Subject: Compactor for road-material test cylinders

Hello,

We supply road laboratories and the materials workshops of technical colleges. They need a laboratory vibrating-hammer compactor for bitumen-stabilised road material. Today people hold the hammer by hand, and no two operators get the same density. We expect to sell 40 machines a year.

The test cylinders are 152 mm across and up to 300 mm high, about 12 kg, built up in layers. Please include the tall mould. Fresh cylinders crumble if they are pushed out of it. We will build a short mould, 150 mm high, to match yours, and the machine must be ready to hold it. One person lifts the full mould out, so keep it under 25 kg. Leave at least 100 mm above the mould for filling.

We work to EN 13286-4: a steady 300 to 400 N on the foot, at any height. Each blow should carry at least 20 J. The machine must stop by itself at a set layer height or time, and read height in steps of 0.1 mm or finer. Nobody should have to lift the hammer.

The rooms are damp and dusty. The only supply is a 230 V, 16 A socket for the blue industrial plug, and the machine may draw 1.8 kW. There is no compressed air. It must fit a space 800 mm wide, 700 mm deep and 2,200 mm high, and weigh under 200 kg. Students lean on things: a sideways push of 500 N at chest height, 1.1 m, must not bring the foot against the mould.

One stop button must halt everything. If the power fails with the hammer up, the operator must be able to bring it down by hand. Our service people carry hand tools only, and must be able to change a worn hammer on site.

We aim to sell at about 14,000 euros, which leaves about 7,000 to build it.

Regards,
Purchasing, laboratory equipment

---

**What the layer asks of the machine**

The foot needs 300 to 400 N over the whole depth of the mould, with the blows on top. It must sink freely as the material settles. The side load is a 500 N push at 1.1 m. The lift has its own worst case, a stalled winch.

1. **Buy the hammer complete.** A 1,700 W demolition hammer gives 23 J a blow and weighs 11.3 kg. A percussion drive of our own would need castings and development that 40 machines a year can't repay at this price.

2. **Press with dead weight.** A spring may vary by only 100 N over 300 mm, or 0.33 N/mm. To give 350 N it would have to be stretched by about a metre first. Weight stays the same at every height. Carriage, hammer and tamper weigh about 364 N, most of the carriage being a solid steel block of 110 x 120 x 185 mm.

**Keeping the foot off the mould wall**

3. **Foot size.** The foot is 145 mm across in a 152 mm bore, which leaves 3.5 mm all round. Foot and cone are one piece of quenched and tempered 42CrMo4, so no weld carries the blows. A full cone on an 8 mm rim would make the tamper 4.6 kg, 1.6 kg over the standard's 3 kg. So the rim is 6 mm thick and the cone ends in a 32 mm stem, 44 mm up: the foot weighs 2.34 kg, shank and pin 0.61 kg, together 2.95 kg. I estimate that a blow peaks at 80 kN in the shank, most of it spent on moving the foot. Spread over the foot, that bends it hardest 30 mm from its axis, where it is 16.1 mm thick: 8,500 N mm a millimetre, or 6 x 8,500 / 16.1² = 197 MPa. The steel yields at about 550 MPa. How long the foot lasts is still to be tested.

4. **A column behind a guide shaft.** A 40 mm shaft standing alone would bend 500 x 1,107³ / (3 x 210,000 x 125,700) = 8.6 mm at the top under the push, and tilt the hammer with it. A 100 x 120 x 8 mm hollow section bends 0.23 mm. The shaft is clamped to it by two saddles. The column ends just above the upper saddle, because nothing is guided higher up. From there the shaft alone carries the hoist. The push would also tip a loose machine: 500 x 1.1 = 550 N m, against 183 x 9.81 x 0.175 = 314 N m from its weight on the 350 mm wide base. The base must be anchored to the floor through its six M12 holes before use.

5. **Guiding the carriage.** Two bronze bushes sit 145 mm apart, centre to centre, in one honed bore. Four acetal pads on the column's flanks stop the carriage turning. With the foot bearing, the centre of mass lies about 68 mm behind the tool axis. Each bush then takes 364 x 68 / 145 = 171 N. At a friction of 0.1 that costs 34 N, so about 330 N reaches the foot, less the wipers' drag and the draw wire's pull.

6. **Holding the hammer.** Two split aluminium clamps grip its barrel through rubber liners. Rubber pads lie between clamps and barrel shoulders, so no blow passes metal to metal. Four screws open both clamps.

**Lifting, and letting go**

7. **A rope.** A lead screw would need a lost-motion coupling to let the carriage sink, or its nut would take the blows. A rope simply goes slack. It pulls 72 mm behind the tool axis, close to the centre of mass, so the carriage hardly tilts.

8. **Winch.** Two gear stages give 40:1 to a drum with a 32 mm rope radius.
   - Needed: 364 x 0.032 / (40 x 0.93) = 0.31 N m at the motor. It gives 1.7 N m, or about 2,000 N at the rope.
   - Speed: 1,400 / 40 = 35 rpm, or 117 mm/s.
   - Brake: 4 N m holds 4 x 40 / 0.032 = 5,000 N.
   - The motor is larger than the lift needs. The price is a 3 kN stall pull, which the 3.4 kN eye bolt and the 10 kN rope must bear.
   - Shaft above the column: 3,000 N at 58 mm gives 174 N m, or 28 MPa.

9. **Ends of travel.** The upper switch trips 3 mm above the parked height and the hoist needs up to 24 mm to stop. The rubber buffer is 30 mm away. A geared cam switch stops lowering 25 mm past the mould's floor. A keeper round the drum stops slack turns crossing.

10. **Without power.** A lever through the hood's back frees the brake.

**A mould that opens and leaves the machine**

11. **Two hinged halves.** A plain tube would mean pushing the cylinder out. The halves close lug on lug, so the three seam screws don't pry the bore out of round. Each hinge is a fork of two leaves round one, with the pin in double shear. I estimate up to 2.7 kN a hinge at each blow, still to be tested.

12. **Wall thickness.** With a 6 mm wall the shell weighs 7.5 kg, and the full mould about 22 kg. A 10 mm wall would add 5.3 kg and break the 25 kg limit.

13. **Holding it down.** Two bought latch clamps of 3 kN pull the top ring onto the mould. Two shorter posts carry latches for the short mould. The full mould slides out between posts 167 mm apart.

**Power, stopping and leads**

14. **Stop circuit.** The stop button opens both channels of a safety relay. Two contactors drop in each motor's line, and the brake shuts. Both travel limits cut the lift contactor's coils directly, whatever the controller does. Nothing yet keeps hands away from the sinking foot or the rising carriage: a guard must enclose both, and opening it must trip the safety relay. Open, it must still leave 100 mm for filling; shut, it must leave the box's buttons and display in reach. The hammer parks close in front of them, so the room for this is still to be checked. The hammer's noise must be measured too, to settle what ear protection the users need.

15. **Height.** A draw-wire sensor with 20 counts a millimetre reads the carriage. The controller is to stop the hammer by it; its program isn't in the model yet.

16. **Control box and cables.** The box hangs on four rubber mounts. The hammer's cord hangs in a loop long enough for the whole lift. Three thin leads from the hoist share one 11 mm grommet. Box, door, column and hoist each have their own earth wire.

**How the pieces are made**

- Laser-cut, some folded: base, seat, tray, cradle, hood, box, door. Rubber, acetal plate and legends are laser-cut too. None of them needs a moulding tool.
- Sawn: column, box post, latch posts.
- Milled from aluminium: saddles, clamps, gear case, cover and bearing stand. Inside corners are rounded for the cutter, and both gear shafts' seats are cut in one set-up.
- Turned: winch shafts, drum, tamper, floor disc, top ring, bushes. Gears are hobbed.
- Mould halves: rolled with stock to spare, welded, then milled at seams and bore, so weld distortion is cut away.
- Bought: hammer, brake motor, rope, sensor, latches, bearings, switchgear.

**Order of building and service**

1. Dowel and bolt seat and column to the base, then fit the saddles.
2. Build the carriage on its shaft, slide on the buffers, and clamp the shaft in the saddles.
3. Build the winch on its tray, set it on the shaft and wind on the rope.
4. Hang the cradle and box; fit the switchgear, leads and door.
5. Set in the mould, top ring and latches.
6. Clamp in the hammer, latch in the tamper, fit the hood, and screw in the brake lever last.

To change a hammer, take out the tamper, lower the hammer clear of the box door and pull the mains plug. Then free the hammer's cord in the box and undo the four clamp screws.

**Against the brief**

| Target | Verdict |
|---|---|
| Cylinder 152 x 300 mm | Met: 310 mm above the floor disc |
| Short mould | Latches provided; to be tested with your mould |
| Full mould under 25 kg | Met: about 22 kg |
| Opens without pushing | Met |
| 100 mm for filling | 125 mm without the guard, whose opening is still to be drawn |
| 300 to 400 N | About 330 N; wiper drag and the draw wire's pull may take 30 N of it, or the ballast block must grow; to be tested |
| Rest of EN 13286-4 | Tamper 2.95 kg as drawn, the standard's limit 3 kg: to be weighed, as paint and tolerances count; how long its foot lasts is to be tested; the hammer's power and 28 blows a second are to be checked against the standard |
| 20 J | Met: 23 J |
| Stop at height or time | Open until the controller has its program; then to be tested |
| 0.1 mm steps | Met: 0.05 mm |
| Powered lift | Met |
| Damp and dust | Plated or painted steel, but the tamper's shank and the drum shaft are bare and must be kept greased; wipers on the shaft; the box's breaker window still needs a seal; to be tested |
| 230 V, 1.8 kW, no air | 1,700 W hammer plus 36 W supply make about 1,740 W with the supply's losses: met only if the controller's program keeps the lift off meanwhile |
| 800 x 700 x 2,200 mm | 724 x 600 x 1,950 mm; 770 mm wide with the door open; both without the guard, and to be measured again with it |
| Under 200 kg | About 183 kg without the guard, which may weigh 16 kg at most; to be checked once it is designed |
| 500 N push | Column gives 0.23 mm; the whole chain is to be tested, with the base anchored |
| One stop button | Met by the circuit |
| Lowering by hand | Brake freed, the weight turns the motor with 364 x 0.032 x 0.93 / 40 = 0.27 N m; whether that beats its drag, and how fast the hammer sinks, is to be tested |
| Hammer change with hand tools | Met |
| 7,000 euros | Not costed, which must be done with the guard before release; the bought hammer, the bought brake motor and pieces without moulding tools serve it |

Weak spots I accept: the mould passes its posts with only 3 mm to spare, so the welded posts need a tolerance that keeps this gap. The parked hammer stands before the box door, so the door is for service only. The edges of the long sheets and sawn ends are brushed by hand, and that work must be added to the cost.

To the buyer: the model that follows doesn't have the guard or the controller's program yet, and only the holes for the floor anchors. The guard and the program hold up its release. The anchors are set where the machine will stand, before anyone uses it.

design.py (build123d, millimetres) builds the pieces and their assembly, and ends with product, the parts list, where each made piece names the folder of its shop programs. Its other words: bodies: what moves as one, the first standing still; joins: how the copies of a body hold; joints: a tree, each at 0 in the pose drawn; stops: copies that meet at the end of a range; loops: pins that close a linkage; couples: gears, screws, belts and cables; followers: pushed along until they touch; cables: drawn only; order: each copy with the way it comes from, and how far; show: about six seconds of the product at work; pushed: stays until it is moved on; yearly: how many are made in a year; spec: the ratings, loads, sizes and flows of such a product; drives: what moves each axis; tools: tool points with their payload. Part 1 of 5:

FILE: design.py
"""Laboratory vibrating-hammer compactor for 152 mm test cylinders."""

import math

from build123d import *


# The origin is on the floor, on the mould's axis. The column stands behind it.
UP, DOWN, RIGHT, LEFT, BACK, FRONT = (0, 0, 1), (0, 0, -1), (1, 0, 0), (-1, 0, 0), (0, 1, 0), (0, -1, 0)
SIDES = (-1, 1)
CUT = Mode.SUBTRACT
LEAD = 0.5  # lead-in chamfer of bores and shaft ends
BREAK = 0.3  # edge break: cut in the program, or brushed by hand on sheets and sawn ends that are too long for the tumbler
PITCH = {3: 0.5, 4: 0.7, 5: 0.8, 6: 1, 8: 1.25, 10: 1.5, 12: 1.75, 16: 1.5}
CLEAR = {3: 3.4, 4: 4.5, 5: 5.5, 6: 6.6, 8: 9, 10: 11, 12: 14}
COUNTERBORE_M8 = 14

# Base plate and column
BASE_W, BASE_FRONT, BASE_BACK, BASE_T, BASE_R = 350, -190, 410, 20, 15
ANCHORS = [(s * 145, y) for s in SIDES for y in (-160, 175, 380)]  # M12 floor anchors
COLUMN_W, COLUMN_D, COLUMN_WALL, COLUMN_R = 100, 120, 8, 12  # EN 10210 hollow section
COLUMN_FRONT, COLUMN_TOP, COLUMN_CAP_T = 180, 1145, 5
COLUMN_Y = COLUMN_FRONT + COLUMN_D / 2
FOOT_W, FOOT_D, FOOT_T, FOOT_DRAIN = 120, 200, 18, 40  # foot flange, faced after welding
FOOT_BOLTS, FOOT_DOWELS = [(s * 38, t * 80) for s in SIDES for t in SIDES], [(0, t * 80) for t in SIDES]  # the dowels put the tamper on the mould's axis
COLUMN_Z = BASE_T + FOOT_T
POST_W, POST_T, POST_X, POST_Z, POST_TOP = 40, 25, -36, 1040, 1490  # flat bar that carries the control box
COLUMN_BACK = COLUMN_FRONT + COLUMN_D
POST_BOLT_ZS, POST_EARTH_Z, POST_R = (1230, 1350, 1470), 1160, 1  # the bar's edges are round as rolled

# Guide shaft and its saddles
SHAFT_D, SHAFT_Y, SHAFT_Z, SHAFT_TOP = 40, 130, 310, 1700
SHAFT_LEAD = (0.5, 2)  # the ends' taper eases the wipers on
REST_W, REST_D, REST_T = 50, 75, 10  # shelf under the shaft
SADDLE_W, SADDLE_H, SADDLE_GAP, SADDLE_ZS = 90, 40, 1, (320, 1097)
SADDLE_BACK = COLUMN_FRONT - SHAFT_Y
SADDLE_BOLT_X, SADDLE_DOWEL_X, SADDLE_EAR, SADDLE_HUMP = 33, 21, 22, 30
SADDLE_SCREW_ZS, SADDLE_SCREW_SEAT = (10, 30), 30  # sunk behind the shaft
BUFFER_D, BUFFER_T, BUFFER_GRIP = 76, 20, 0.6
STROKE, OVERRUN = 455, 30  # from parked down until the foot meets the mould's floor, and up to the buffer; the hoist stops within 24 of its limit switch

# Carriage: a ballast block that is bored through for both bushes, with two yokes on its front. With hammer and tamper it weighs 364 N
BALLAST_W, BALLAST_FRONT, BALLAST_REAR, CARRIAGE_Z, CARRIAGE_TOP = 110, 54, 174, 857, 1042
CARRIAGE_H = CARRIAGE_TOP - CARRIAGE_Z
YOKE_T, YOKE_WAIST, YOKE_ZS = 25, 94, (917, 1017)
YOKE_SCREW_X, YOKE_SCREW_SEAT, YOKE_DOWEL_X = 27, 46, 40  # sunk behind the liner
BARREL_D, LINER_T, LINER_SQUEEZE, LINER_ARC = 80, 3, 0.4, 172  # liners of 40 Shore A
CLAMP_BORE = BARREL_D + 2 * (LINER_T - LINER_SQUEEZE)
THRUST_D, THRUST_T, THRUST_GAP = 104, 5, 2  # rubber between the yokes and the barrel's shoulders, squeezed by a fifth
# Cap and yoke close metal to metal, at 20 N m a screw: their bore alone sets the liners' squeeze and the tamper's aim
CLAMP_D, CLAMP_W, CLAMP_BOLT_X, CLAMP_EAR, YOKE_EAR = 106, 140, 59, 24, 26
INSIDE_R, CAP_R = 5.5, 6.5  # inside corners of milled outlines
BUSH_D, BUSH_L, BUSH_FLANGE_D, BUSH_FLANGE_T, BUSH_PLAY, BUSH_PRESS = 50, 40, 60, 5, 0.1, 0.04  # the room between the bushes holds grease
WIPER_D, WIPER_T, WIPER_PRESS = 48, 4, 0.2  # its steel case is pressed in
CHEEK_FRONT, CHEEK_BACK, CHEEK_T = 100, 222, 12
CHEEK_SCREWS = [(y, z) for y in (120, 160) for z in (CARRIAGE_Z + 20, CARRIAGE_TOP - 20)]
NIPPLE_Z, NIPPLE_ROOM = CARRIAGE_Z + CARRIAGE_H / 2, 20  # grease nipple, and its hole in the cheek
PAD_D, PAD_PLAY, PAD_STUB, PAD_Y, PAD_ZS = 20, 0.15, 10, 206, (880, 1020)  # captive between cheek and column
SHIM = (PAD_STUB + 0.1, 16, 1)  # DIN 988
PAD_T = (BALLAST_W - COLUMN_W) / 2 - SHIM[2] - PAD_PLAY
FLAG_X0, FLAG_X1, FLAG_FRONT, FLAG_BACK, FLAG_T = -108, 52, 54.5, 98, 4
FLAG_EAR_XS, FLAG_EAR_H, FLAG_NOTCH_Y = (28, 44), 44, 89  # two ears lie behind the hammer's flat back, and keep its round barrel from turning
EAR_PAD, EAR_PAD_AT = (12, 16, 5), (35, 34)  # rubber on each ear, squeezed by a sixth
FLAG_SCREWS = [(-49, 72), (-49, 90), (44, 81)]
ROPE_D, ROPE_Y, ROPE_EYE, WIRE_AT, WIRE_EYE = 4, 72, 12, (-36, 70), (4, 12)  # hoist rope, draw wire and their eye bolts
EYE_SHIM = (13, 30, 0.5)  # picked so that the tightened eye stands crosswise, clear of hammer and buffer
MAGNET_AT, MAGNET_ROD_D, MAGNET_ROD_L, MAGNET_FOOT, MAGNET_SPACER = (-68, 78), 14, 78, (22, 32), (8.4, 16, 16)
MAGNET, MAGNET_PLAY = (10, 15), 0.1  # glued in the rod's top
# The limit switch senses the magnet from afar, so that the rising rod passes all that stands still with 25 free for a finger. Its nuts set it to trip 3 above the parked height
LIMIT_X, LIMIT_FACE_Y, LIMIT_Z, LIMIT_D, LIMIT_L, LIMIT_TAIL = -60, 112, 1175, 18, 50, 6
LIMIT_ARM_T, LIMIT_ARM_W, LIMIT_ARM_Y, ARM_Z = 4, 30, 122, SADDLE_ZS[1] + SADDLE_H
LIMIT_ARM_SCREWS = [(-36, 14), (-36, 38)]  # from the shaft's axis

# Head and hood
SOCKET_D, SOCKET_L, SOCKET_FLANGE_D, SOCKET_FLANGE_T, SOCKET_PLAY, CROSS_BOLT_Z = 50, 69, 85, 14, 0.2, 1674
HOOD_LEFT, HOOD_W, HOOD_Z, HOOD_H, HOOD_CHAMFER = -80, 445, 1685, 265, (35, 30)
HOOD_D, SHEET, SHEET_R = 220, 2, 2
HOOD_BACK_Z, VENT, VENT_PITCH, VENT_COUNT = 50, (90, 6), 14, 24  # the back guards the drum, and lets the motor's air out
HOOD_SCREW_YS, HOOD_SCREW_Z = (70, 175), 1730
RELEASE_SLOT = (34, 11)  # the brake's release lever comes out through the back; no finger goes in
HOOD_PLAY, LEDGE_W, LEDGE_L, LEDGE_T = 1, 10, 160, 5  # the hood rests on the tray's rim by two ledges, and shims take up its play at the screws
TRAY_FRONT, TRAY_BACK, TRAY_T, TRAY_R, TRAY_H = 12, 208, 6, 8, 45
DECK = SHAFT_TOP + TRAY_T
HOIST_GLAND_AT, LEAD_HOLE_AT, LEAD_HOLE_D, ROPE_SLOT = (225, 174), (-12, 174), 11, (40, 10)  # no finger goes through the tray
TRAY_EARTH = (165, 184)
SENSOR_AT, SENSOR, SENSOR_SCREW_PITCH = (-34, 52), 46, 30  # draw-wire sensor
SLACK_AT, SLACK_SCREW_PITCH = (14, 42), 16  # slack-rope switch

# Winch
DRUM_CORE, DRUM_FLANGE_D, DRUM_HUB_D = 60, 84, 44
DRUM_Z0, LIP_Z, BED_Z0, BED_Z1, DRUM_END = -29, -15, -9, 22, 33  # the bed takes the whole rope in one layer
WINCH_Y, WINCH_H = ROPE_Y + (DRUM_CORE + ROPE_D) / 2, 95
ROPE_TURNS, ANCHOR_R, ANCHOR_Z, DRUM_SET_Z = 6, 32.5, (BED_Z1 + DRUM_END) / 2, (DRUM_Z0 + LIP_Z) / 2
RUN_OFF = BED_Z1 - ROPE_D / 2 - ROPE_TURNS * ROPE_D  # where the rope leaves the drum, with the carriage parked
KEEPER_BORE, KEEPER_D, KEEPER_T, KEEPER_LIP, KEEPER_EAR_R = DRUM_CORE + 3 * ROPE_D, 96, 25, -25, 11  # so close over the turns that slack ones can't cross
KEEPER_SCREWS, KEEPER_SPACER = [(47, s * 28) for s in SIDES], (6.4, 10, 15)
FAST = {"module": 1, "pinion": 12, "wheel": 96}
SLOW = {"module": 1.5, "pinion": 12, "wheel": 60}
# The drum's lip is a gear, and turns the lowering limit. Its cam is set to open 25 past the mould's floor, with three and a half turns of rope left
TALLY = {"module": 1, "pinion": 28, "wheel": 70}
TALLY_Y = TALLY["module"] * (TALLY["pinion"] + TALLY["wheel"]) / 2
LOWERING_W, LOWERING_Z0, LOWERING_Z1, LOWERING_FOOT, LOWERING_SCREW_X, LOWERING_SHAFT = 56, -66, -18, 5, 21, (8, 16)
SHIFT, BACKLASH = 0.4, 0.08  # pinions are shifted out, wheels in
LAY_Y = FAST["module"] * (FAST["pinion"] + FAST["wheel"]) / 2
WINCH_RATIO = FAST["wheel"] / FAST["pinion"] * SLOW["wheel"] / SLOW["pinion"]
B6004, B6001, SEAL = (20, 42, 12), (12, 28, 8), (24, 35, 7)  # bore, outside, width
DRUM_SEAT, LAY_BEARING_SEAT = B6004[1] - 0.02, B6001[1] + 0.01  # N7 and H7 housing seats of ISO 15 bearings; the cover slides on and off by hand
DRUM_JOURNAL, LAY_JOURNAL = B6004[0] + 0.01, B6001[0] + 0.01  # k5 to m5
STAND_W, STAND_TOP, STAND_Z0, STAND_T, STAND_BOLT_X = 56, 30, -56, 16, 17
CASE_Z0, CASE_FLOOR, CASE_Z1, CASE_R, CASE_ROOM_R, COVER_T = 34, 56, 97, 62, 52, 12
CASE_BOLTS = [(s * 42, z) for s in SIDES for z in (50, 84)]
COVER_SCREWS = [(s * x, y) for s in SIDES for x, y in ((52, -52), (57, 40), (40, 94.5))]
COVER_DOWELS = [(s * 57, 12) for s in SIDES]
DRUM_SHAFT_D, SHOULDER_Z = 24, CASE_FLOOR - B6004[2]
SLOW_Z0, SLOW_Z1, FAST_Z0, FAST_Z1, LAY_SEAT_D, LAY_SEAT_Z, HUB_D = 59, 77, 85, 95, 14, 79, 25
DRUM_KEY, SLOW_KEY, FAST_KEY = (8, 7, 36, 4), (6, 6, 18, 3.5), (5, 5, 14, 3)  # DIN 6885 A: width, height, length, depth in the shaft
DRUM_KEY_Z, SLOW_KEY_Z, FAST_KEY_Z = -9, 66.5, 88
MOTOR_Z, MOTOR_SPIGOT, MOTOR_PCD, MOTOR_FLANGE_D = CASE_Z1 + COVER_T, 60, 75, 90  # IEC 63 B14 flange
MOTOR_D, MOTOR_FIN_D, MOTOR_L, MOTOR_BORE, MOTOR_SHAFT_D, ROTOR_D, COWL_END = 104, 120, 158, 94, 15, 52, 229
MOTOR_RPM, MOTOR_NM = 1400, 1.7
BRAKE_D, BRAKE_DISC_T, BRAKE_L = 84, 6, 36
RELEASE_Z, RELEASE_TILT, RELEASE_YOKE, RELEASE_PIN = MOTOR_L + 24, 10, (88, 96, 8), (6, 6)  # the brake's hand release
RELEASE_BOSS, RELEASE_THREAD, RELEASE_COLLAR, RELEASE_D, RELEASE_R, RELEASE_KNOB_D = (14, 57), (8, 10), (10, 16), 8, 165, 25

# Hammer; its z starts at the chuck's nose
HAMMER_Z, TOOL_D, TOOL_TOP, TOOL_FLOAT = 738, 18, 112, 12  # SDS-max holder
BARREL_Z, RIB_Z, CRANKCASE_Z, WINDOW_TOP, GEARCASE_TOP, GEARCASE_W, GEARCASE_D = 166, 322, 405, 478, 530, 90, 94
WAIST_Z0, WAIST_Z1, WAIST_SHOULDER_D = 175, 308, 92  # the barrel's seat for a side handle
SHROUD_ROWS = [(326, -53, 53, 50), (382, -59, 59, 52), (424, -86, 87, 55), (480, -86, 93, 55), (488, -86, 99, 55), (546, -86, 99, 55), (564, -82, 98, 47)]  # z, left, right, half depth
SHROUD_WALL = 3
SHROUD_PANEL, SHROUD_PANEL_DEPTH, BELLOWS_ZS, END_CAP_L = (-52, 50, 466, 544), 1.5, (579, 587, 595), 22
GREASE_PLUG_AT, GREASE_PLUG = (35, 364), (9, 4, 4)  # head, its depth, and its key
HANDLE_X0, HANDLE_X1, HANDLE_Z0, HANDLE_TOP, HANDLE_D, GRIP_X0, GRIP_X1, GRIP_Z = -160, 100, 574, 675, 42, -110, 64, 630
HAMMER_MOTOR_Z, HAMMER_MOTOR_D, HAMMER_MOTOR_X0, HAMMER_MOTOR_X1 = 502, 104, -170, -86
BOOT_FROM, BOOT_TO = (-158, 0, 566), (-192, 0, 536)
CRANK_Z, THROW, ROD_L, CYLINDER_BORE, CYLINDER_D, CYLINDER_Z0, CYLINDER_Z1 = 472, 20, 75, 40, 48, 200, 432
BEAT_D, BEAT_L, RAM_L, COLLAR_Z, COLLAR_T, COLLAR_D = 22, 110, 70, 160, 15, 34
MASS_ROOM, MASS_Z, MASS_L = (220, 380, 66), 280, 40  # damping mass between two springs
KEY_W, KEY_L, KEY_TOP, SLOT_DEPTH, SLOT_L = 6, 22, 84, 3, 42  # SDS-max locking keys
FIRST, SECOND = {"module": 1, "pinion": 9, "wheel": 36}, {"module": 1.25, "pinion": 13, "wheel": 39}
BLOWS, HAMMER_WATTS = 1700, 750  # a minute; at the crank
PISTON_PIN_Z = CRANK_Z - math.sqrt(ROD_L**2 - THROW**2)
FIRST_C, SECOND_C = (g["module"] * (g["pinion"] + g["wheel"]) / 2 for g in (FIRST, SECOND))
COUNTER_RISE = (SECOND_C**2 - FIRST_C**2 + (HAMMER_MOTOR_Z - CRANK_Z) ** 2) / (2 * (HAMMER_MOTOR_Z - CRANK_Z))
COUNTER_Y, COUNTER_Z = math.sqrt(SECOND_C**2 - COUNTER_RISE**2), CRANK_Z + COUNTER_RISE

# Tamper; foot and cone are one solid piece, so that no weld carries the blows
TAMPER_Z, TAMPER_D, TAMPER_RIM, TAMPER_H = 505, 145, 6, 157
CONE_ROOT, CONE_WAIST, CONE_TOP_D = (25, 16, 20), (16, 44, 80), 32  # radius, height and blend; so slim that the tamper stays under 3 kg
STEM_D, STEM_L, TANG_D, TANG_L, TANG_PRESS, TANG_PIN = 28, 60, 20, 40, 0.05, 20
TANG_NECK_D, TANG_RELIEF = 18, 3  # a round groove blends the tang into its shoulder, and lets the grinding wheel run out
CONE_TOP = TAMPER_Z + TAMPER_H
SHANK_L = HAMMER_Z + TOOL_TOP - CONE_TOP
GROOVE_L, GROOVE_W, GROOVE_DEPTH = 70, 4, 2.5  # SDS-max driving grooves

# Mould and its seat
SEAT_T, SHOE_T, FLOOR_T = 10, 10, 10
SEAT_OUTLINE = [(0, -144, 24), (96, -60), (152, -60, 6), (172, 20, 10), (152, 92, 6), (40, 92), (0, 134, 20)]  # right half
SEAT_BOLTS = [(s * 110, y) for s in SIDES for y in (-44, 66)]
SEAT_DOWELS = [(s * 55, 0) for s in SIDES]
SHOE_R, SHOE_TIP_R, SHOE_BOLT_Y, PILOT_D, PILOT_L, PILOT_PLAY = 84, 15, 103, 60, 8, 0.8
SHOE_BOLTS = [(0, s * SHOE_BOLT_Y) for s in SIDES]
SEAT_TOP = BASE_T + SEAT_T
MOULD_BORE, MOULD_H, SMALL_MOULD_H, MOULD_WALL, MOULD_Z = 152, 320, 150, 6, SEAT_TOP + SHOE_T
FLOOR_PLAY, RING_PLAY = 0.25, 1  # a side, in the machined bore and round the rolled outside
FLOOR_PIN, FLOOR_PIN_AT, FLOOR_GROOVE = (4, 10), (45, 135), 5  # two pins in each half reach into the floor's rim, so that the shut mould carries it
MOULD_R, SEAM = MOULD_BORE / 2 + MOULD_WALL, -25
# The lugs are faced in the seam's plane and close on each other, so that their screws can't pry the bore out of round
LUG_ZS, LUG_PITCH, LUG_T, LUG_EYE_R, LUG_BOLT_R = (80, 296), 20, 10, 15, 96  # the lower lugs take two screws
SEAM_SCREW_ZS = (*LUG_ZS, LUG_ZS[0] + LUG_PITCH)
# Each hinge is a fork of two leaves on the back half round one leaf on the front half, so that the blows twist no leaf
LEAF_ZS, LEAF_T, LEAF_PLAY, LEAF_EYE_R, LEAF_PIN_R, LEAF_FOOT, LEAF_TOE = (110, 280), 8, 0.25, 7, 91, (3, 32), 5
FORK_W = 3 * LEAF_T + 2 * LEAF_PLAY
PIN_D, PIN_PLAY, PIN_HEAD, PIN_GROOVE, PIN_TAIL = 6, 0.06, (10, 2.5), (5, 0.8), 2.5  # groove for DIN 6799 5
MOULD_PIN_GRIP = FORK_W + 0.4
RING_D, RING_Z, RING_H, RING_FLARE = 178, 348, 32, (160, 8)
RING_STEP = MOULD_Z + MOULD_H - RING_Z
UPRIGHT_W, UPRIGHT_T, UPRIGHT_R, TALL_AT, SHORT_AT = 35, 8, 94, (188, 8), (225, 45)  # the top ring sinks between them to the small mould, and a mould slides out at the front
GUSSET_L, GUSSET_H, GUSSET_T = 50, 172, 8
CATCH_T, BAIL_Z, BAIL_PLAY, BAIL_STRETCH = 8, 356, 0.5, 0.08  # the bail's nuts set its pull; it is drawn just taut
SHORT_BAIL_Z = BAIL_Z - (MOULD_H - SMALL_MOULD_H)

# Latch clamp; its x points away from the upright, its z starts at the bail's cross bar
LATCH_PIVOT, LATCH_TRUNNION, LATCH_LUG_R, LATCH_WEB, LATCH_PLATE_T = (11, -45), (10, -67), 6.9, 7, 2.5
LATCH_TOP, LATCH_BOTTOM, GRIP_TOP, GRIP_END, BAIL_D, BAIL_HALF, BAIL_BEND = -34, -85, -88, -132, 5, 21, 7
CATCH_HALF = BAIL_HALF - BAIL_BEND  # two catches carry each bail, at the ends of its straight cross bar
LATCH_SCREWS = [(s * 12.5, z) for s in SIDES for z in (-41, -78)]
LATCH_R = UPRIGHT_R + UPRIGHT_T
LATCH_OPEN = 90 + math.degrees(math.acos(LATCH_LUG_R / LATCH_WEB))
BAIL_LEAN = math.degrees(math.asin((LATCH_R + LATCH_TRUNNION[0] - MOULD_R - BAIL_D / 2) / -LATCH_TRUNNION[1]))

# Control box; its origin is the middle of its back, x right, y up, z toward the door
BOX_X, BOX_Z, BOX_W, BOX_H, BOX_D = -176, 1350, 272, 292, 143
DOOR_W, DOOR_H, DOOR_Z, DOOR_RETURN, DOOR_OPEN = 282, 302, 150, 18, 100
GASKET_W, GASKET_T = 10, 7
CRADLE_X0, CRADLE_X1, CRADLE_Y0, CRADLE_Y1, CRADLE_T, CRADLE_R = -174, 154, -170, 167, 4, 4
ROOF_D, SILL_D, SILL_X0, CRADLE_CORNER = 175, 34, -118, 45
MOUNT_D, MOUNT_L, MOUNT_STUD = 20, 15, 18  # rubber mounts
MOUNTS = [(s * 108, t * 120) for s in SIDES for t in SIDES]
BOX_Y = COLUMN_BACK - CRADLE_T - MOUNT_L
DOOR_HINGE, DOOR_HINGE_YS, DOOR_EYE_R, DOOR_EYE_D = (-149, 138), (-122, 122), 6.5, 6.2
DOOR_LEAF_T, DOOR_PIN_GRIP = 5, 10.4
LOCK_AT, LOCK_D, CAM_Z, CAM_L = (88, 104), 19, 120, 39
LOCK_FLATS, LOCK_PLAY = 16, 0.3  # the double-D cut-out of a quarter-turn lock
BUTTON_HOLE, BUTTON_NOTCH = 22.5, (3.2, 24.1)  # IEC 60947-5-1 panel hole, with its key notch
DISPLAY_AT, DISPLAY, LAMP_AT, JOG_AT, START_AT, STOP_AT, USB_AT = (-14, 84), (86, 74, 8), (-85, 87), (-85, -32), (-42, -4), (-42, -62), (8, 0)
DOOR_HOLES = [DISPLAY_AT, LAMP_AT, JOG_AT, START_AT, STOP_AT, USB_AT]
FASCIA, FASCIA_T = (-134, 66, -144, 142), 1
LEGENDS = {"display": (-104, 58, 34, 136), "jog": (-103, -67, -88, 24), "run": (-62, -22, -88, 24), "port": (-12, 28, -18, 18), "name": (-92, 6, -126, -108)}
ISOLATOR_Y, ESTOP_Y, SIDE_FITTING_Z = 81, -5, 85
BOX_GLANDS = {"mains": ((-56, -BOX_H / 2, 50), (0, -1, 0), 16), "hammer": ((18, -BOX_H / 2, 86), (0, -1, 0), 16), "hoist": ((74, BOX_H / 2, 100), (0, 1, 0), 16),
              "limit": ((70, -BOX_H / 2, 110), (0, -1, 0), 12), "sensor": ((BOX_W / 2, -78, 105), (1, 0, 0), 12), "slack": ((BOX_W / 2, -108, 105), (1, 0, 0), 12),
              "lower": ((BOX_W / 2, -93, 78), (1, 0, 0), 12), "earth": ((99, -BOX_H / 2, 50), (0, -1, 0), 12)}
PLUG_X, PLUG_Z, PLUG_DROP, PLUG_D, PLUG_COLLAR_D = -103, 112, 35, 44, 56  # IEC 60309 16 A plug in its parking clip
BOX_EARTH, DOOR_EARTH = (45, -BOX_H / 2, 110), (-112, 124)
BOX_CHECK, DOOR_CHECK = (118, -BOX_H / 2, 112), (50, -120)  # studs of the door's check cord
CHECK_AIM = 35  # the box's eye is turned so far toward the open door
CHECK_BEND = 180 - DOOR_OPEN - CHECK_AIM  # the door's eye is angled to meet it, so that the taut cord leaves both crimps straight
BOX_LOOM, DOOR_LOOM = (-BOX_W / 2, -110, 84), (-98, 57)  # studs of the two clips between which the door's leads hang slack along the hinge
LOOM_D, CLIP_W, CLIP_T, CLIP_REACH = 12, 12, 1, 15
PLATE_W, PLATE_H, PLATE_Z = 240, 262, SHEET + 5.2  # mounting plate on four nuts
TAB_X, TAB_W, TAB_H, TAB_RELIEF = 48.5, 104, 72, 3  # folded up from the plate, it holds the breakers toward the right wall
WINDOW_Y, WINDOW_Z, WINDOW, WINDOW_COLLAR = 12, 68, (136, 110, 6), (96, 50, 14)  # the breakers are reset from outside, with the door shut
WINDOW_CUT = (104, 94)  # with the frame off, a driver reaches both rows of terminals, and a breaker comes out
WINDOW_SCREWS, FLAP_HINGE, FLAP_OPEN = [(s * 60, t * 40) for s in SIDES for t in SIDES], (52, 9), 90
RAIL_W, RAIL_H, RAIL_L, RAIL_SCREW_PITCH = 35, 7.5, (170, 126, 100), (158, 114, 88)  # EN 60715 top-hat rails
RAIL_AT = [(12, 83), (56, -78)]  # the third is on the tab
# Rail-mounted units: rail, place along it, width, height, depth over the rail, terminals a side
UNITS = {"Line contactor": (0, [-70], 27, 84, 62, 4), "Hammer contactor": (0, [-42], 27, 84, 62, 4), "Power supply": (0, [-10], 35, 88, 56, 5), "Safety relay": (0, [19.5], 22.5, 99, 114, 3),
         "Lift contactor": (1, [-16], 90, 58, 57, 10), "Terminal block": (1, [45], 31, 56, 40, 5), "Residual breaker": (2, [27.5], 36, 84, 68, 2), "Circuit breaker": (2, [0, -18.5, -37], 18, 84, 68, 2)}
BOARD_AT, BOARD_W, BOARD_H, BOARD_T, STANDOFF_L = (-63, -58), 104, 84, 1.6, 10  # controller board
BOARD_HOLES = [(s * (BOARD_W / 2 - 5), t * (BOARD_H / 2 - 5)) for s in SIDES for t in SIDES]
# Sockets of the board
SOCKETS = {"supply": (-34, 34), "coils": (30, 34), "safety": (4, 34), "door": (-24, -34), "display": (2, -34), "height": (44, 14), "slack": (44, -4), "limit": (44, -22), "lower": (26, -34)}


# Features


def polar(r, angle):
    return r * math.cos(math.radians(angle)), r * math.sin(math.radians(angle))


def facing(origin, way, x=None):
    """A place whose z points that way."""
    return Plane(origin, x_dir=x, z_dir=way).location


def outline(points):
    """A closed sketch; a third number rounds that corner."""
    with BuildSketch() as sketch:
        Polygon(*[p[:2] for p in points], align=None)
        for x, y, radius in (p for p in points if len(p) == 3):
            fillet(sketch.vertices().sort_by_distance((x, y, 0))[0], radius)
    return sketch.sketch


def both_sides(half):
    """An outline that is symmetric about y, from its right half."""
    return half + [(-p[0], *p[1:]) for p in reversed(half) if p[0]]


def oblong(x0, x1, y0, y1, r=0):
    return outline([(x, y, r) if r else (x, y) for x, y in ((x0, y0), (x1, y0), (x1, y1), (x0, y1))])


def centred(w, h, r=0):
    return oblong(-w / 2, w / 2, -h / 2, h / 2, r)


def slab(sketch, z0, z1, plane=Plane.XY, mode=Mode.ADD):
    extrude(plane.offset(z0) * sketch, z1 - z0, dir=plane.z_dir, mode=mode)


def block(x0, x1, y0, y1, z0, z1, r=0, mode=Mode.ADD):
    slab(oblong(x0, x1, y0, y1, r), z0, z1, mode=mode)


def rod(d, start, end, mode=Mode.ADD):
    way = Vector(end) - Vector(start)
    add(Solid.make_cylinder(d / 2, way.length, Plane(start, z_dir=way)), mode=mode)


def disc(d, z0, z1, at=(0, 0), mode=Mode.ADD):
    rod(d, (*at, z0), (*at, z1), mode)


def turned(profile, place=Location(), mode=Mode.ADD):
    """Revolves a profile of (radius, z) about the z of a place."""
    revolve(place * (Plane.XZ * outline(profile)), Axis.Z.located(place), mode=mode)


def hexagon(across, z0, z1, mode=Mode.ADD):
    slab(outline([polar(across / math.sqrt(3), 60 * k) for k in range(6)]), z0, z1, mode=mode)


def seat(d, mouth, floor, at=(0, 0)):
    """A bore with a lead-in at its mouth."""
    way = math.copysign(LEAD, floor - mouth)
    turned([(0, mouth), (d / 2 + LEAD, mouth), (d / 2, mouth + way), (d / 2, floor), (0, floor)], Pos(*at), CUT)


def drilled(at, along, d, depth, **more):
    return {"at": at, "along": along, "d": d, "depth": depth, **more}


def tapped(at, along, size, depth):
    return drilled(at, along, round(size - PITCH[size] + 0.01, 1), depth + 3 * PITCH[size], tap=size, tap_depth=depth, pitch=PITCH[size])


def reamed(at, along, d, depth):
    return drilled(at, along, round(d - 0.2, 1), depth, ream=d)


def drill(holes):
    """Cuts drilled, reamed and tapped holes, with the drill's point."""
    for hole in holes:
        r, depth = hole.get("ream", hole["d"]) / 2, hole["depth"]
        mouth = [(hole["tap"] / 2, 0), (hole["tap"] / 2, hole["tap_depth"]), (r, hole["tap_depth"])] if "tap" in hole else [(r, 0)]
        if "countersink" in hole:
            mouth = [(hole["countersink"] / 2, 0), (r, hole["countersink"] / 2 - r)]
        turned([(0, 0), *mouth, (r, depth), (0, depth + 0.6 * r)], facing(hole["at"], hole["along"]), CUT)


def pierce(d, places, z0, z1):
    for at in places:
        disc(d, z0, z1, at, CUT)


def strip(path, t, r):
    """The section of a folded sheet; the path is its outer face, and turns left at each bend."""
    ways = [(Vector(b) - Vector(a)).normalized() for a, b in zip(path, path[1:])]
    lefts = [Vector(-w.Y, w.X) for w in ways]
    shifts = [lefts[0], *((a + b) / (1 + a.dot(b)) for a, b in zip(lefts, lefts[1:])), lefts[-1]]
    inner = [(x + s.X * t, y + s.Y * t) for (x, y), s in zip(path, shifts)]
    bent = lambda line, radius: [line[0], *((*p, radius) for p in line[1:-1]), line[-1]]
    return outline(bent(path, r + t) + bent(inner, r)[::-1])


def pan(w, d, h, t, r, place=Location(), gap=0.3):
    """A sheet with four sides folded up, and a relief in each corner."""
    for across, along, plane in ((w, d, Plane.XZ), (d, w, Plane.YZ)):
        flat, full, plane = along / 2 - r - t, along / 2 - t - gap, Plane(place * plane.location)
        slab(strip([(-across / 2, h), (-across / 2, 0), (across / 2, 0), (across / 2, h)], t, r), -flat, flat, plane)
        for s in SIDES:
            slab(oblong(s * across / 2, s * (across / 2 - t), r + t, h), -full, full, plane)


def break_rims(body):
    """Breaks the outline of a prism at both ends."""
    ends = body.faces().sort_by(Axis.Z)
    chamfer(ends[0].outer_wire().edges() + ends[-1].outer_wire().edges(), BREAK)


def break_cuts(body, t):
    """Breaks the cut edges of a sheet on both its faces."""
    across = lambda edge: abs(edge.length - t) < 0.001
    cuts = [face for face in body.faces() if any(map(across, face.edges()))]
    chamfer([edge for face in cuts for edge in face.edges() if not across(edge)], BREAK)


def break_pan(body, t, rim):
    """Breaks a pan's rim, which lies at that height, on both faces, and the outer edges of its corners."""
    box = body.part.bounding_box()
    outer = lambda at: min(box.max.X - abs(at.X), box.max.Y - abs(at.Y)) < 0.001
    corners = [edge for edge in body.edges().filter_by(Axis.Z) if outer(edge.center())]
    chamfer(corners + [edge for edge in body.edges().filter_by_position(Axis.Z, rim - 0.001, rim + 0.001) if edge.length > 2 * t], BREAK)


def tip_radius(stage, which):
    return stage["module"] * (stage[which] / 2 + 1 + (SHIFT if which == "pinion" else -SHIFT))


def teeth(stage, which):
    """The section of a 20 degree involute spur gear, with a tooth on +x."""
    m, z, shift, alpha = stage["module"], stage[which], SHIFT if which == "pinion" else -SHIFT, math.radians(20)
    tip, base = tip_radius(stage, which), m * z / 2 * math.cos(alpha)
    root, involute = tip - 2.25 * m, lambda a: math.tan(a) - a
    half = lambda r: math.degrees((math.pi / 2 + 2 * shift * math.tan(alpha) - BACKLASH / m) / z + involute(alpha) - involute(math.acos(min(base / r, 1))))
    radii = [root + 0.25 * m + 2 * m * k / 5 for k in range(6)]
    foot, edges = half(radii[0]) + math.degrees(0.2 * m / root), []
    for k in range(z):
        mid, following = 360 * k / z, 360 * (k + 1) / z
        rising, falling = ([polar(r, mid + s * half(r)) for r in radii] for s in SIDES)
        edges += [Edge.make_line(polar(root, mid - foot), rising[0]), Edge.make_spline([Vector(p) for p in rising]), Edge.make_three_point_arc(rising[-1], polar(tip, mid), falling[-1]),
                  Edge.make_spline([Vector(p) for p in falling[::-1]]), Edge.make_line(falling[0], polar(root, mid + foot)), Edge.make_line(polar(root, mid + foot), polar(root, following - foot))]
    return Face(Wire(edges))


def meshed(turn, own, other, toward):
    """How far the other gear is turned to mesh with one that is turned so far, when it lies at that angle from it."""
    return toward + 180 + 180 / other - (turn - toward) * own / other


def key_outline(width, length, z):
    with BuildSketch() as sketch:
        with Locations((0, z)):
            SlotOverall(length, width, rotation=90)
    return sketch.sketch


def button_hole():
    width, overall = BUTTON_NOTCH
    with BuildSketch() as sketch:
        Circle(BUTTON_HOLE / 2)
        add(oblong(-width / 2, width / 2, 0, overall - BUTTON_HOLE / 2))
    return sketch.sketch


def double_d(d, flats):
    with BuildSketch() as sketch:
        Circle(d / 2)
        Rectangle(flats, d, mode=Mode.INTERSECT)
    return sketch.sketch


def key_seat(key, d, z):
    slab(key_outline(key[0], key[2], z), d / 2 - key[3], d, Plane.YZ, CUT)


def keyway_top(key, d):
    return d / 2 + key[1] - key[3] + 0.3


def keyway(key, d, z0, z1):
    block(0, keyway_top(key, d), -key[0] / 2, key[0] / 2, z0, z1, mode=CUT)


# Standard parts. The hammer shakes everything: each screw without a lock nut, and each plain nut, is set with thread locker

CAP_HEADS = {4: (7, 3), 5: (8.5, 4), 6: (10, 5), 8: (13, 6), 10: (16, 8), 12: (18, 10)}  # ISO 4762: head, key
BUTTON_HEADS = {3: (5.7, 1.65, 2), 4: (7.6, 2.2, 2.5), 5: (9.5, 2.75, 3), 6: (10.5, 3.3, 4), 8: (14, 4.4, 5)}  # ISO 7380: head, height, key
WASHERS = {6: (6.4, 12, 1.6), 8: (8.4, 16, 1.6), 12: (13, 24, 2.5)}  # ISO 7089: bore, outside, thickness
SERRATED = {6: (6.4, 11, 0.7), 8: (8.4, 15, 0.8)}  # DIN 6798 A; they earth the sheet under them
CLINCH = {4: (5.4, 7.9, 2), 6: (8.75, 11, 4)}  # self-clinching nuts: shank, body, height
NUTS = {5: (8, 4.7), 6: (10, 5.2), 8: (13, 6.8), 10: (16, 8.4)}  # ISO 4032: across flats, height


def shank(d, length):
    return [(0, -length), (d / 2 - LEAD, -length), (d / 2, LEAD - length), (d / 2, 0)]


def make_cap_screw(d, length):
    head, key = CAP_HEADS[d]
    with BuildPart() as p:
        turned(shank(d, length) + [(head / 2, 0), (head / 2, 0.9 * d), (head / 2 - 0.1 * d, d), (0, d)])
        hexagon(key, 0.45 * d, d, CUT)
    return p.part


def make_button_screw(d, length):
    head, height, key = BUTTON_HEADS[d]
    with BuildPart() as p:
        turned(shank(d, length) + [(head / 2, 0), (head / 2, 0.15 * height), (0.42 * head, 0.55 * height), (0.62 * key, height), (0, height)])
        hexagon(key, 0.4 * height, height, CUT)
    return p.part


def make_hex_bolt(d, length):
    with BuildPart() as p:
        turned(shank(d, length) + [(0, 0)])
        hexagon(NUTS[d][0], 0, 0.64 * d)
    return p.part


def make_set_screw(d, length):
    with BuildPart() as p:
        turned(shank(d, length) + [(0, 0)])
        hexagon(d / 2, -0.4 * d, 0, CUT)
    return p.part


def make_nut(d, across=None, height=None, nylon=False):
    across, height = (across, height) if across else NUTS[d]
    with BuildPart() as p:
        hexagon(across, 0, height)
        if nylon:
            disc(0.94 * across, height, height + 0.3 * d)
        disc(d, 0, 3 * height, mode=CUT)
    return p.part


def make_ring(bore, outside, width):
    """A washer, seal or standoff."""
    with BuildPart() as p:
        disc(outside, 0, width)
        disc(bore, 0, width, mode=CUT)
    return p.part


def make_race(bore, outside, width, edge):
    """A bearing's ring, broken at the edge that goes into a seat or onto a shaft."""
    with BuildPart() as p:
        add(make_ring(bore, outside, width))
        chamfer([e for e in p.edges().filter_by(GeomType.CIRCLE) if abs(2 * e.radius - edge) < 0.01], 0.4)
    return p.part


def make_dowel(d, length):
    with BuildPart() as p:
        disc(d, 0, length)
        chamfer(p.edges().filter_by(GeomType.CIRCLE), 0.1 * d)
    return p.part


def make_spring_pin(d, length):
    with BuildPart() as p:
        add(make_dowel(d, length))
        disc(0.6 * d, 0, length, mode=CUT)
        block(0, d, -0.25, 0.25, 0, length, mode=CUT)
    return p.part


def make_e_clip():
    with BuildPart() as p:
        disc(11, 0, 0.7)
        disc(PIN_GROOVE[0], 0, 0.7, mode=CUT)
        block(0, 6, -2.05, 2.05, 0, 0.7, mode=CUT)
    return p.part


def make_key(key):
    with BuildPart() as p:
        slab(key_outline(key[0], key[2], 0), 0, key[1], Plane.YZ)
    return p.part


def make_gland(d):
    across, height, bore = {16: (19, 25, 10.2), 12: (15, 22, 6.6)}[d]
    with BuildPart() as p:
        turned([(0, -8), (d / 2, -8), (d / 2, 5.5), (0.555 * across, 5.5), (0.555 * across, height, 4), (0, height)])
        hexagon(across, 0, 3.5)
        disc(bore, -8, height, mode=CUT)
    return p.part


def make_grease_nipple():
    with BuildPart() as p:
        turned(shank(6, 5) + [(3, 3), (2.2, 5), (2.2, 6), (3.25, 7.5), (2, 10), (0, 10)])
        hexagon(7, 0, 3)
        disc(2, -5, 7, mode=CUT)
    return p.part


def make_o_ring(bore, cord):
    with BuildPart() as p:
        Torus((bore + cord) / 2, cord / 2)
    return p.part


EYE_T, EYE_MOUTH = 0.8, (19, 0, 2.5)


def make_ring_eye():
    with BuildPart() as p:
        disc(10, 0, EYE_T)
        block(0, 12, -2.5, 2.5, 0, EYE_T)
        rod(5, (9, *EYE_MOUTH[1:]), EYE_MOUTH)
        disc(5.3, 0, EYE_T, mode=CUT)
    return p.part


EYE_KNEE = 8
ANGLED_BARREL = Pos(EYE_KNEE, 0) * Rot(0, -CHECK_BEND, 0) * Pos(-5, 0)


def make_angled_eye():
    """A ring eye whose tongue is bent up beyond the nut."""
    run, rise = polar(7, CHECK_BEND)
    with BuildPart() as p:
        disc(10, 0, EYE_T)
        slab(strip([(0, 0), (EYE_KNEE, 0), (EYE_KNEE + run, rise)], EYE_T, EYE_T), -2.5, 2.5, Plane.XZ)
        rod(5, *((ANGLED_BARREL * Pos(x, *EYE_MOUTH[1:])).position for x in (9, EYE_MOUTH[0])))
        disc(5.3, 0, EYE_T, mode=CUT)
    return p.part


# Base and column

BASE_HOLES = ([drilled((*at, BASE_T), DOWN, CLEAR[12], BASE_T + 2, countersink=CLEAR[12] + 2 * LEAD) for at in ANCHORS] + [tapped((x, COLUMN_Y + y, BASE_T), DOWN, 12, BASE_T + 4) for x, y in FOOT_BOLTS]
              + [tapped((*at, BASE_T), DOWN, 10, BASE_T + 4) for at in SEAT_BOLTS + SHOE_BOLTS] + [reamed((*at, BASE_T), DOWN, 8, BASE_T + 3) for at in SEAT_DOWELS]
              + [reamed((x, COLUMN_Y + y, BASE_T), DOWN, 10, BASE_T + 3) for x, y in FOOT_DOWELS])


def base_outline():
    return oblong(-BASE_W / 2, BASE_W / 2, BASE_FRONT, BASE_BACK, BASE_R)


def make_base_plate():
    with BuildPart() as p:
        slab(base_outline(), 0, BASE_T)
        break_rims(p)
        drill(BASE_HOLES)
    return p.part


COLUMN_FACES = [(s, z + SADDLE_H / 2 - COLUMN_Z) for z in SADDLE_ZS for s in SIDES]
COLUMN_HOLES = ([tapped((0, -COLUMN_D / 2, z + rise - COLUMN_Z), BACK, 8, COLUMN_WALL + 3) for z in SADDLE_ZS for rise in SADDLE_SCREW_ZS]
                + [reamed((s * SADDLE_DOWEL_X, -COLUMN_D / 2, z), BACK, 6, COLUMN_WALL + 3) for s, z in COLUMN_FACES])


def make_column():
    w, d, length = COLUMN_W / 2, COLUMN_D / 2, COLUMN_TOP - COLUMN_Z
    with BuildPart() as p:
        block(-w, w, -d, d, 0, length, COLUMN_R)
        block(COLUMN_WALL - w, w - COLUMN_WALL, COLUMN_WALL - d, d - COLUMN_WALL, 0, length, COLUMN_R - COLUMN_WALL, CUT)
        break_rims(p)
        drill(COLUMN_HOLES)
    return p.part


FOOT_HOLES = [drilled((*at, FOOT_T), DOWN, CLEAR[12], FOOT_T + 2) for at in FOOT_BOLTS] + [reamed((*at, FOOT_T), DOWN, 10.02, FOOT_T + 3) for at in FOOT_DOWELS]


def foot_outline():
    with BuildSketch() as sketch:
        RectangleRounded(FOOT_W, FOOT_D, 10)
        Circle(FOOT_DRAIN / 2, mode=CUT)
    return sketch.sketch


def make_column_foot():
    with BuildPart() as p:
        slab(foot_outline(), 0, FOOT_T)
        drill(FOOT_HOLES)
    return p.part


def make_column_cap():
    w, d = COLUMN_W - COLUMN_WALL, COLUMN_D - COLUMN_WALL
    with BuildPart() as p:
        block(-w / 2, w / 2, -d / 2, d / 2, 0, COLUMN_CAP_T, COLUMN_R - COLUMN_WALL / 2)
        pierce(12, [(0, 0)], 0, COLUMN_CAP_T)  # vent for the zinc bath
    return p.part


def make_shaft_rest():
    with BuildPart() as p:
        slab(outline(both_sides([(REST_W / 2, -REST_D, 20), (REST_W / 2, 0)])), 0, REST_T)
    return p.part


POST_HOLES = [tapped((0, 0, z - POST_Z), BACK, 8, POST_T + 3) for z in POST_BOLT_ZS] + [tapped((-POST_W / 2, POST_T / 2, POST_EARTH_Z - POST_Z), RIGHT, 5, 12)]


def make_box_post():
    with BuildPart() as p:
        block(-POST_W / 2, POST_W / 2, 0, POST_T, 0, POST_TOP - POST_Z, POST_R)
        break_rims(p)
        drill(POST_HOLES)
    return p.part


SHAFT_HOLES = [drilled((-SHAFT_D / 2, 0, CROSS_BOLT_Z - SHAFT_Z), RIGHT, 8.4, SHAFT_D + 2)]
SHAFT_L = SHAFT_TOP - SHAFT_Z
SHAFT_PROFILE = [(SHAFT_D / 2 - SHAFT_LEAD[0], 0), (SHAFT_D / 2, SHAFT_LEAD[1]), (SHAFT_D / 2, SHAFT_L - SHAFT_LEAD[1]), (SHAFT_D / 2 - SHAFT_LEAD[0], SHAFT_L)]


def make_guide_shaft():
    with BuildPart() as p:
        turned([(0, 0), *SHAFT_PROFILE, (0, SHAFT_L)])
        drill(SHAFT_HOLES)
    return p.part


SADDLE_HOLES = ([tapped((s * SADDLE_BOLT_X, SADDLE_GAP / 2, SADDLE_H / 2), BACK, 8, 22) for s in SIDES] + [drilled((0, SADDLE_BACK, z), FRONT, CLEAR[8], SADDLE_BACK - SADDLE_SCREW_SEAT + 2) for z in SADDLE_SCREW_ZS]
                + [drilled((s * SADDLE_DOWEL_X, SADDLE_BACK, SADDLE_H / 2), FRONT, 6.1, 12) for s in SIDES])
SADDLE_TAPS = [tapped((*at, SADDLE_H), DOWN, 5, 12) for at in LIMIT_ARM_SCREWS]


def saddle_outline():
    with BuildSketch() as sketch:
        add(outline(both_sides([(SADDLE_W / 2, SADDLE_GAP / 2, 2), (SADDLE_W / 2, SADDLE_BACK, 2)])))
        Circle(SHAFT_D / 2, mode=CUT)
    return sketch.sketch


def make_saddle():
    with BuildPart() as p:
        slab(saddle_outline(), 0, SADDLE_H)
        for z in SADDLE_SCREW_ZS:
            rod(COUNTERBORE_M8, (0, 0, z), (0, SADDLE_SCREW_SEAT, z), CUT)
        drill(SADDLE_HOLES + SADDLE_TAPS)
    return p.part


def cap_outline(bore, hump, width, ear, gap=0):
    """A half clamp: a band with an ear on each side."""
    with BuildSketch() as sketch:
        Circle(hump)
        add(oblong(-width, width, -gap / 2, width), mode=CUT)
        add(outline(both_sides([(width / 2, -ear, 3), (width / 2, -gap / 2, 2)])))
        fillet([v for v in sketch.vertices() if abs(v.Y + ear) < 0.01 and abs(v.X) < hump], CAP_R)
        Circle(bore / 2, mode=CUT)
    return sketch.sketch


def saddle_cap_outline():
    return cap_outline(SHAFT_D, SADDLE_HUMP, SADDLE_W, SADDLE_EAR, SADDLE_GAP)


SADDLE_CAP_HOLES = [drilled((s * SADDLE_BOLT_X, -SADDLE_EAR, SADDLE_H / 2), BACK, CLEAR[8], SADDLE_EAR + 2) for s in SIDES]


def make_saddle_cap():
    with BuildPart() as p:
        slab(saddle_cap_outline(), 0, SADDLE_H)
        drill(SADDLE_CAP_HOLES)
    return p.part


def make_buffer():
    with BuildPart() as p:
        disc(BUFFER_D, 0, BUFFER_T)
        pierce(SHAFT_D - BUFFER_GRIP, [(0, 0)], 0, BUFFER_T)
    return p.part


LIMIT_ARM_HOLES = [drilled((*at, LIMIT_ARM_T), DOWN, CLEAR[5], LIMIT_ARM_T + 2) for at in LIMIT_ARM_SCREWS]

def upturned(front, height, t, x0, x1):
    """A flange that is folded up from a plate's front edge, at a radius of one thickness."""
    slab(strip([(front, height), (front, 0), (front + 3 * t, 0)], t, t), x0, x1, Plane.YZ)


def make_limit_arm():
    t, front, rise = LIMIT_ARM_T, LIMIT_ARM_Y - SHAFT_Y, LIMIT_Z - ARM_Z
    x0, x1 = (LIMIT_X + s * LIMIT_ARM_W / 2 for s in SIDES)
    with BuildPart() as p:
        slab(outline([(x0, front + 2 * t), (-27, front + 2 * t, 3), (-27, 47, 5), (-50, 47, 6), (x0, 22, 10)]), 0, t)
        upturned(front, rise + LIMIT_ARM_W / 2, t, x0, x1)
        rod(LIMIT_D + 0.4, (LIMIT_X, front, rise), (LIMIT_X, front + t, rise), CUT)
        drill(LIMIT_ARM_HOLES)
    return p.part


def make_limit_switch():
    """z starts at its sensing face."""
    r = LIMIT_D / 2
    with BuildPart() as p:
        turned([(0, 0), (r - LEAD, 0), (r, LEAD), (r, LIMIT_L), (5, LIMIT_L), (4, LIMIT_L + LIMIT_TAIL), (0, LIMIT_L + LIMIT_TAIL)])
    return p.part


# Carriage

YOKE_HOLES = [drilled((s * x, y, YOKE_T / 2), way, d, depth) for s in SIDES for x, y, way, d, depth in (
    (CLAMP_BOLT_X, 0, BACK, CLEAR[8], YOKE_EAR + 2), (YOKE_SCREW_X, BALLAST_FRONT, FRONT, CLEAR[8], BALLAST_FRONT - YOKE_SCREW_SEAT + 2))]
YOKE_DOWEL_HOLES = [reamed((s * YOKE_DOWEL_X, BALLAST_FRONT, YOKE_T / 2), FRONT, 6.02, 10) for s in SIDES]


def yoke_outline():
    with BuildSketch() as sketch:
        add(outline(both_sides([(CLAMP_W / 2, 0, 2), (CLAMP_W / 2, YOKE_EAR, 3), (YOKE_WAIST / 2, YOKE_EAR, INSIDE_R), (YOKE_WAIST / 2, BALLAST_FRONT, 1)])))
        Circle(CLAMP_BORE / 2, mode=CUT)
    return sketch.sketch


def make_yoke():
    with BuildPart() as p:
        slab(yoke_outline(), 0, YOKE_T)
        for s in SIDES:
            rod(COUNTERBORE_M8, (s * YOKE_SCREW_X, 0, YOKE_T / 2), (s * YOKE_SCREW_X, YOKE_SCREW_SEAT, YOKE_T / 2), CUT)
        drill(YOKE_HOLES + YOKE_DOWEL_HOLES)
    return p.part


def clamp_cap_outline():
    return cap_outline(CLAMP_BORE, CLAMP_D / 2, CLAMP_W, CLAMP_EAR)


CLAMP_CAP_HOLES = [drilled((s * CLAMP_BOLT_X, -CLAMP_EAR, YOKE_T / 2), BACK, CLEAR[8], CLAMP_EAR + 2) for s in SIDES]


def make_clamp_cap():
    with BuildPart() as p:
        slab(clamp_cap_outline(), 0, YOKE_T)
        drill(CLAMP_CAP_HOLES)
    return p.part


def shell(radius, t, height, arc):
    """A rolled strip that starts on +x."""
    revolve(Plane.XZ * oblong(radius, radius + t, 0, height), Axis.Z, arc)


def make_liner():
    with BuildPart() as p:
        shell(CLAMP_BORE / 2 - LINER_T, LINER_T, YOKE_T, LINER_ARC)
    return p.part


def make_thrust_pad():
    with BuildPart() as p:
        disc(THRUST_D, 0, THRUST_T)
        disc(BARREL_D + 1, 0, THRUST_T, mode=CUT)
        block(-THRUST_D, THRUST_D, -THRUST_D, THRUST_GAP, 0, THRUST_T, mode=CUT)
    return p.part


BUSH_OUTSIDE = [(BUSH_D / 2 - LEAD, -BUSH_L), ((BUSH_D + BUSH_PRESS) / 2, 1.5 - BUSH_L), ((BUSH_D + BUSH_PRESS) / 2, 0), (BUSH_FLANGE_D / 2 - BREAK, 0), (BUSH_FLANGE_D / 2, BREAK),
                (BUSH_FLANGE_D / 2, BUSH_FLANGE_T - BREAK), (BUSH_FLANGE_D / 2 - BREAK, BUSH_FLANGE_T)]
BUSH_INSIDE = [(WIPER_D / 2 + LEAD, BUSH_FLANGE_T), (WIPER_D / 2, BUSH_FLANGE_T - LEAD), (WIPER_D / 2, BUSH_FLANGE_T - WIPER_T), ((SHAFT_D + BUSH_PLAY) / 2, BUSH_FLANGE_T - WIPER_T),
               ((SHAFT_D + BUSH_PLAY) / 2, 1 - BUSH_L), (SHAFT_D / 2 + 1, -BUSH_L)]


def make_guide_bush():
    with BuildPart() as p:
        turned(BUSH_OUTSIDE + BUSH_INSIDE)
    return p.part


YOKE_FACES = [(s, z + YOKE_T / 2) for z in YOKE_ZS for s in SIDES]
BALLAST_TOP_HOLES = [tapped((x, y - SHAFT_Y, CARRIAGE_H), DOWN, size, depth) for (x, y), size, depth in (((0, ROPE_Y), ROPE_EYE, 23), (WIRE_AT, WIRE_EYE[0], 10), *((at, 5, 12) for at in FLAG_SCREWS))]
BALLAST_SIDE_HOLES = ([tapped((s * YOKE_SCREW_X, BALLAST_FRONT - SHAFT_Y, z - CARRIAGE_Z), BACK, 8, 14) for s, z in YOKE_FACES]
                      + [reamed((s * YOKE_DOWEL_X, BALLAST_FRONT - SHAFT_Y, z - CARRIAGE_Z), BACK, 6, 9) for s, z in YOKE_FACES]
                      + [tapped((s * BALLAST_W / 2, y - SHAFT_Y, z - CARRIAGE_Z), (-s, 0, 0), 6, 15) for s in SIDES for y, z in CHEEK_SCREWS]
                      + [{**tapped((BALLAST_W / 2, 0, NIPPLE_Z - CARRIAGE_Z), LEFT, 6, 8), "depth": (BALLAST_W - BUSH_D) / 2 + 2}])


def ballast_outline():
    return oblong(-BALLAST_W / 2, BALLAST_W / 2, BALLAST_FRONT - SHAFT_Y, BALLAST_REAR - SHAFT_Y)


def make_ballast_block():
    with BuildPart() as p:
        slab(ballast_outline(), 0, CARRIAGE_H)
        for mouth in (0, CARRIAGE_H):
            seat(BUSH_D, mouth, CARRIAGE_H / 2)
        drill(BALLAST_TOP_HOLES + BALLAST_SIDE_HOLES)
    return p.part


CHEEK_HOLES = ([reamed((PAD_Y - CHEEK_FRONT, z - CARRIAGE_Z, CHEEK_T), DOWN, PAD_STUB, CHEEK_T + 3) for z in PAD_ZS]
               + [drilled((y - CHEEK_FRONT, z - CARRIAGE_Z, CHEEK_T), DOWN, CLEAR[6], CHEEK_T + 2) for y, z in CHEEK_SCREWS])


def make_cheek():
    with BuildPart() as p:
        block(0, CHEEK_BACK - CHEEK_FRONT, 0, CARRIAGE_H, 0, CHEEK_T, 6)
        pierce(NIPPLE_ROOM, [(SHAFT_Y - CHEEK_FRONT, NIPPLE_Z - CARRIAGE_Z)], 0, CHEEK_T)
        drill(CHEEK_HOLES)
    return p.part


PAD_PROFILE = [(PAD_STUB / 2 - LEAD, -CHEEK_T), (PAD_STUB / 2 + 0.04, LEAD - CHEEK_T), (PAD_STUB / 2 + 0.04, 0), (PAD_D / 2, 0), (PAD_D / 2, PAD_T - LEAD), (PAD_D / 2 - LEAD, PAD_T)]


def make_slide_pad():
    with BuildPart() as p:
        turned([(0, -CHEEK_T), *PAD_PROFILE, (0, PAD_T)])
    return p.part


FLAG_HOLES = [drilled((*at, FLAG_T), DOWN, CLEAR[size], FLAG_T + 2) for at, size in ((WIRE_AT, WIRE_EYE[0]), *((at, 5) for at in FLAG_SCREWS))]


def make_flag():
    """About the hammer's axis; its notch takes the rope's eye bolt."""
    root, (inner, outer) = FLAG_FRONT + 2 * FLAG_T, FLAG_EAR_XS
    with BuildPart() as p:
        slab(outline([(FLAG_X0, root, 3), (-inner, root), (-inner, FLAG_NOTCH_Y, 12), (inner, FLAG_NOTCH_Y, 12), (inner, root), (FLAG_X1, root, 3), (FLAG_X1, FLAG_BACK, 3), (FLAG_X0, FLAG_BACK, 3)]), 0, FLAG_T)
        for x0, x1 in ((-outer, -inner), (inner, outer)):
            upturned(FLAG_FRONT, FLAG_EAR_H, FLAG_T, x0, x1)
        pierce(CLEAR[8], [MAGNET_AT], 0, FLAG_T)
        drill(FLAG_HOLES)
    return p.part


def make_ear_pad():
    w, h, t = EAR_PAD
    with BuildPart() as p:
        slab(centred(w, h, 2), 0, t)
    return p.part


MAGNET_ROD_PROFILE = [(MAGNET_FOOT[0] / 2 - 1, 0), (MAGNET_FOOT[0] / 2, 1), (MAGNET_FOOT[0] / 2, MAGNET_FOOT[1]), (MAGNET_ROD_D / 2, MAGNET_FOOT[1] + 6, 4),
                      (MAGNET_ROD_D / 2, MAGNET_ROD_L - LEAD), (MAGNET_ROD_D / 2 - LEAD, MAGNET_ROD_L)]
MAGNET_ROD_TAP = tapped((0, 0, 0), UP, 8, 18)


def make_magnet_rod():
    with BuildPart() as p:
        turned([(0, 0), *MAGNET_ROD_PROFILE, (0, MAGNET_ROD_L)])
        disc(MAGNET[0] + MAGNET_PLAY, MAGNET_ROD_L - MAGNET[1], MAGNET_ROD_L, mode=CUT)
        drill([MAGNET_ROD_TAP])
    return p.part


def make_magnet():
    with BuildPart() as p:
        disc(MAGNET[0], 0, MAGNET[1])
        chamfer(p.edges().filter_by(GeomType.CIRCLE), 0.2)
    return p.part


def make_eye_bolt(d, length):
    """DIN 580 proportions; the ring stands along x."""
    with BuildPart() as p:
        turned(shank(d, length) + [(1.25 * d, 0), (1.25 * d, 0.4 * d), (0.7 * d, 0.8 * d), (0, 0.8 * d)])
        with Locations(facing((0, 0, 2.3 * d), BACK, RIGHT)):
            Torus(1.75 * d, 0.5 * d)
    return p.part


THIMBLE_L, ROPE_EYE_L = 74, 1.625 * ROPE_EYE


def make_rope_eye():
    """Thimble and swaged ferrule; z = 0 is where the thimble bears in the eye bolt."""
    with BuildPart() as p:
        slab(outline([(-20, -6, 13), (20, -6, 13), (5, 56), (-5, 56)]), -2.5, 2.5, Plane.YZ)
        slab(outline([(-11.5, 0, 7.5), (11.5, 0, 7.5), (1.5, 45), (-1.5, 45)]), -2.5, 2.5, Plane.YZ, CUT)
        slab(key_outline(8, 13, 0), 56, THIMBLE_L)
    return p.part


# Head and hood

SOCKET_OUTSIDE = [(SOCKET_D / 2, SOCKET_L), (SOCKET_D / 2, SOCKET_FLANGE_T, 2), (SOCKET_FLANGE_D / 2 - 2, SOCKET_FLANGE_T), (SOCKET_FLANGE_D / 2, SOCKET_FLANGE_T - 2), (SOCKET_FLANGE_D / 2, 2), (SOCKET_FLANGE_D / 2 - 2, 0)]
SOCKET_INSIDE = [((SHAFT_D + SOCKET_PLAY) / 2 + 1, 0), ((SHAFT_D + SOCKET_PLAY) / 2, 1), ((SHAFT_D + SOCKET_PLAY) / 2, SOCKET_L)]
SOCKET_HOLES = [drilled((-SOCKET_D / 2, 0, CROSS_BOLT_Z - SHAFT_TOP + SOCKET_L), RIGHT, 8.4, SOCKET_D + 2)]


def make_head_socket():
    with BuildPart() as p:
        turned(SOCKET_OUTSIDE + SOCKET_INSIDE)
        drill(SOCKET_HOLES)
    return p.part


TRAY_X0, TRAY_X1 = HOOD_LEFT + SHEET + HOOD_PLAY, HOOD_LEFT + HOOD_W - SHEET - HOOD_PLAY
WINCH_BOLTS = [(z, WINCH_Y + x) for x, z in CASE_BOLTS] + [(STAND_Z0 + STAND_T / 2, WINCH_Y + s * STAND_BOLT_X) for s in SIDES]
SENSOR_SCREWS = [(SENSOR_AT[0] + s * SENSOR_SCREW_PITCH / 2, SENSOR_AT[1] - 6) for s in SIDES]
SLACK_SCREWS = [(SLACK_AT[0] + s * SLACK_SCREW_PITCH / 2, SLACK_AT[1] + 2) for s in SIDES]
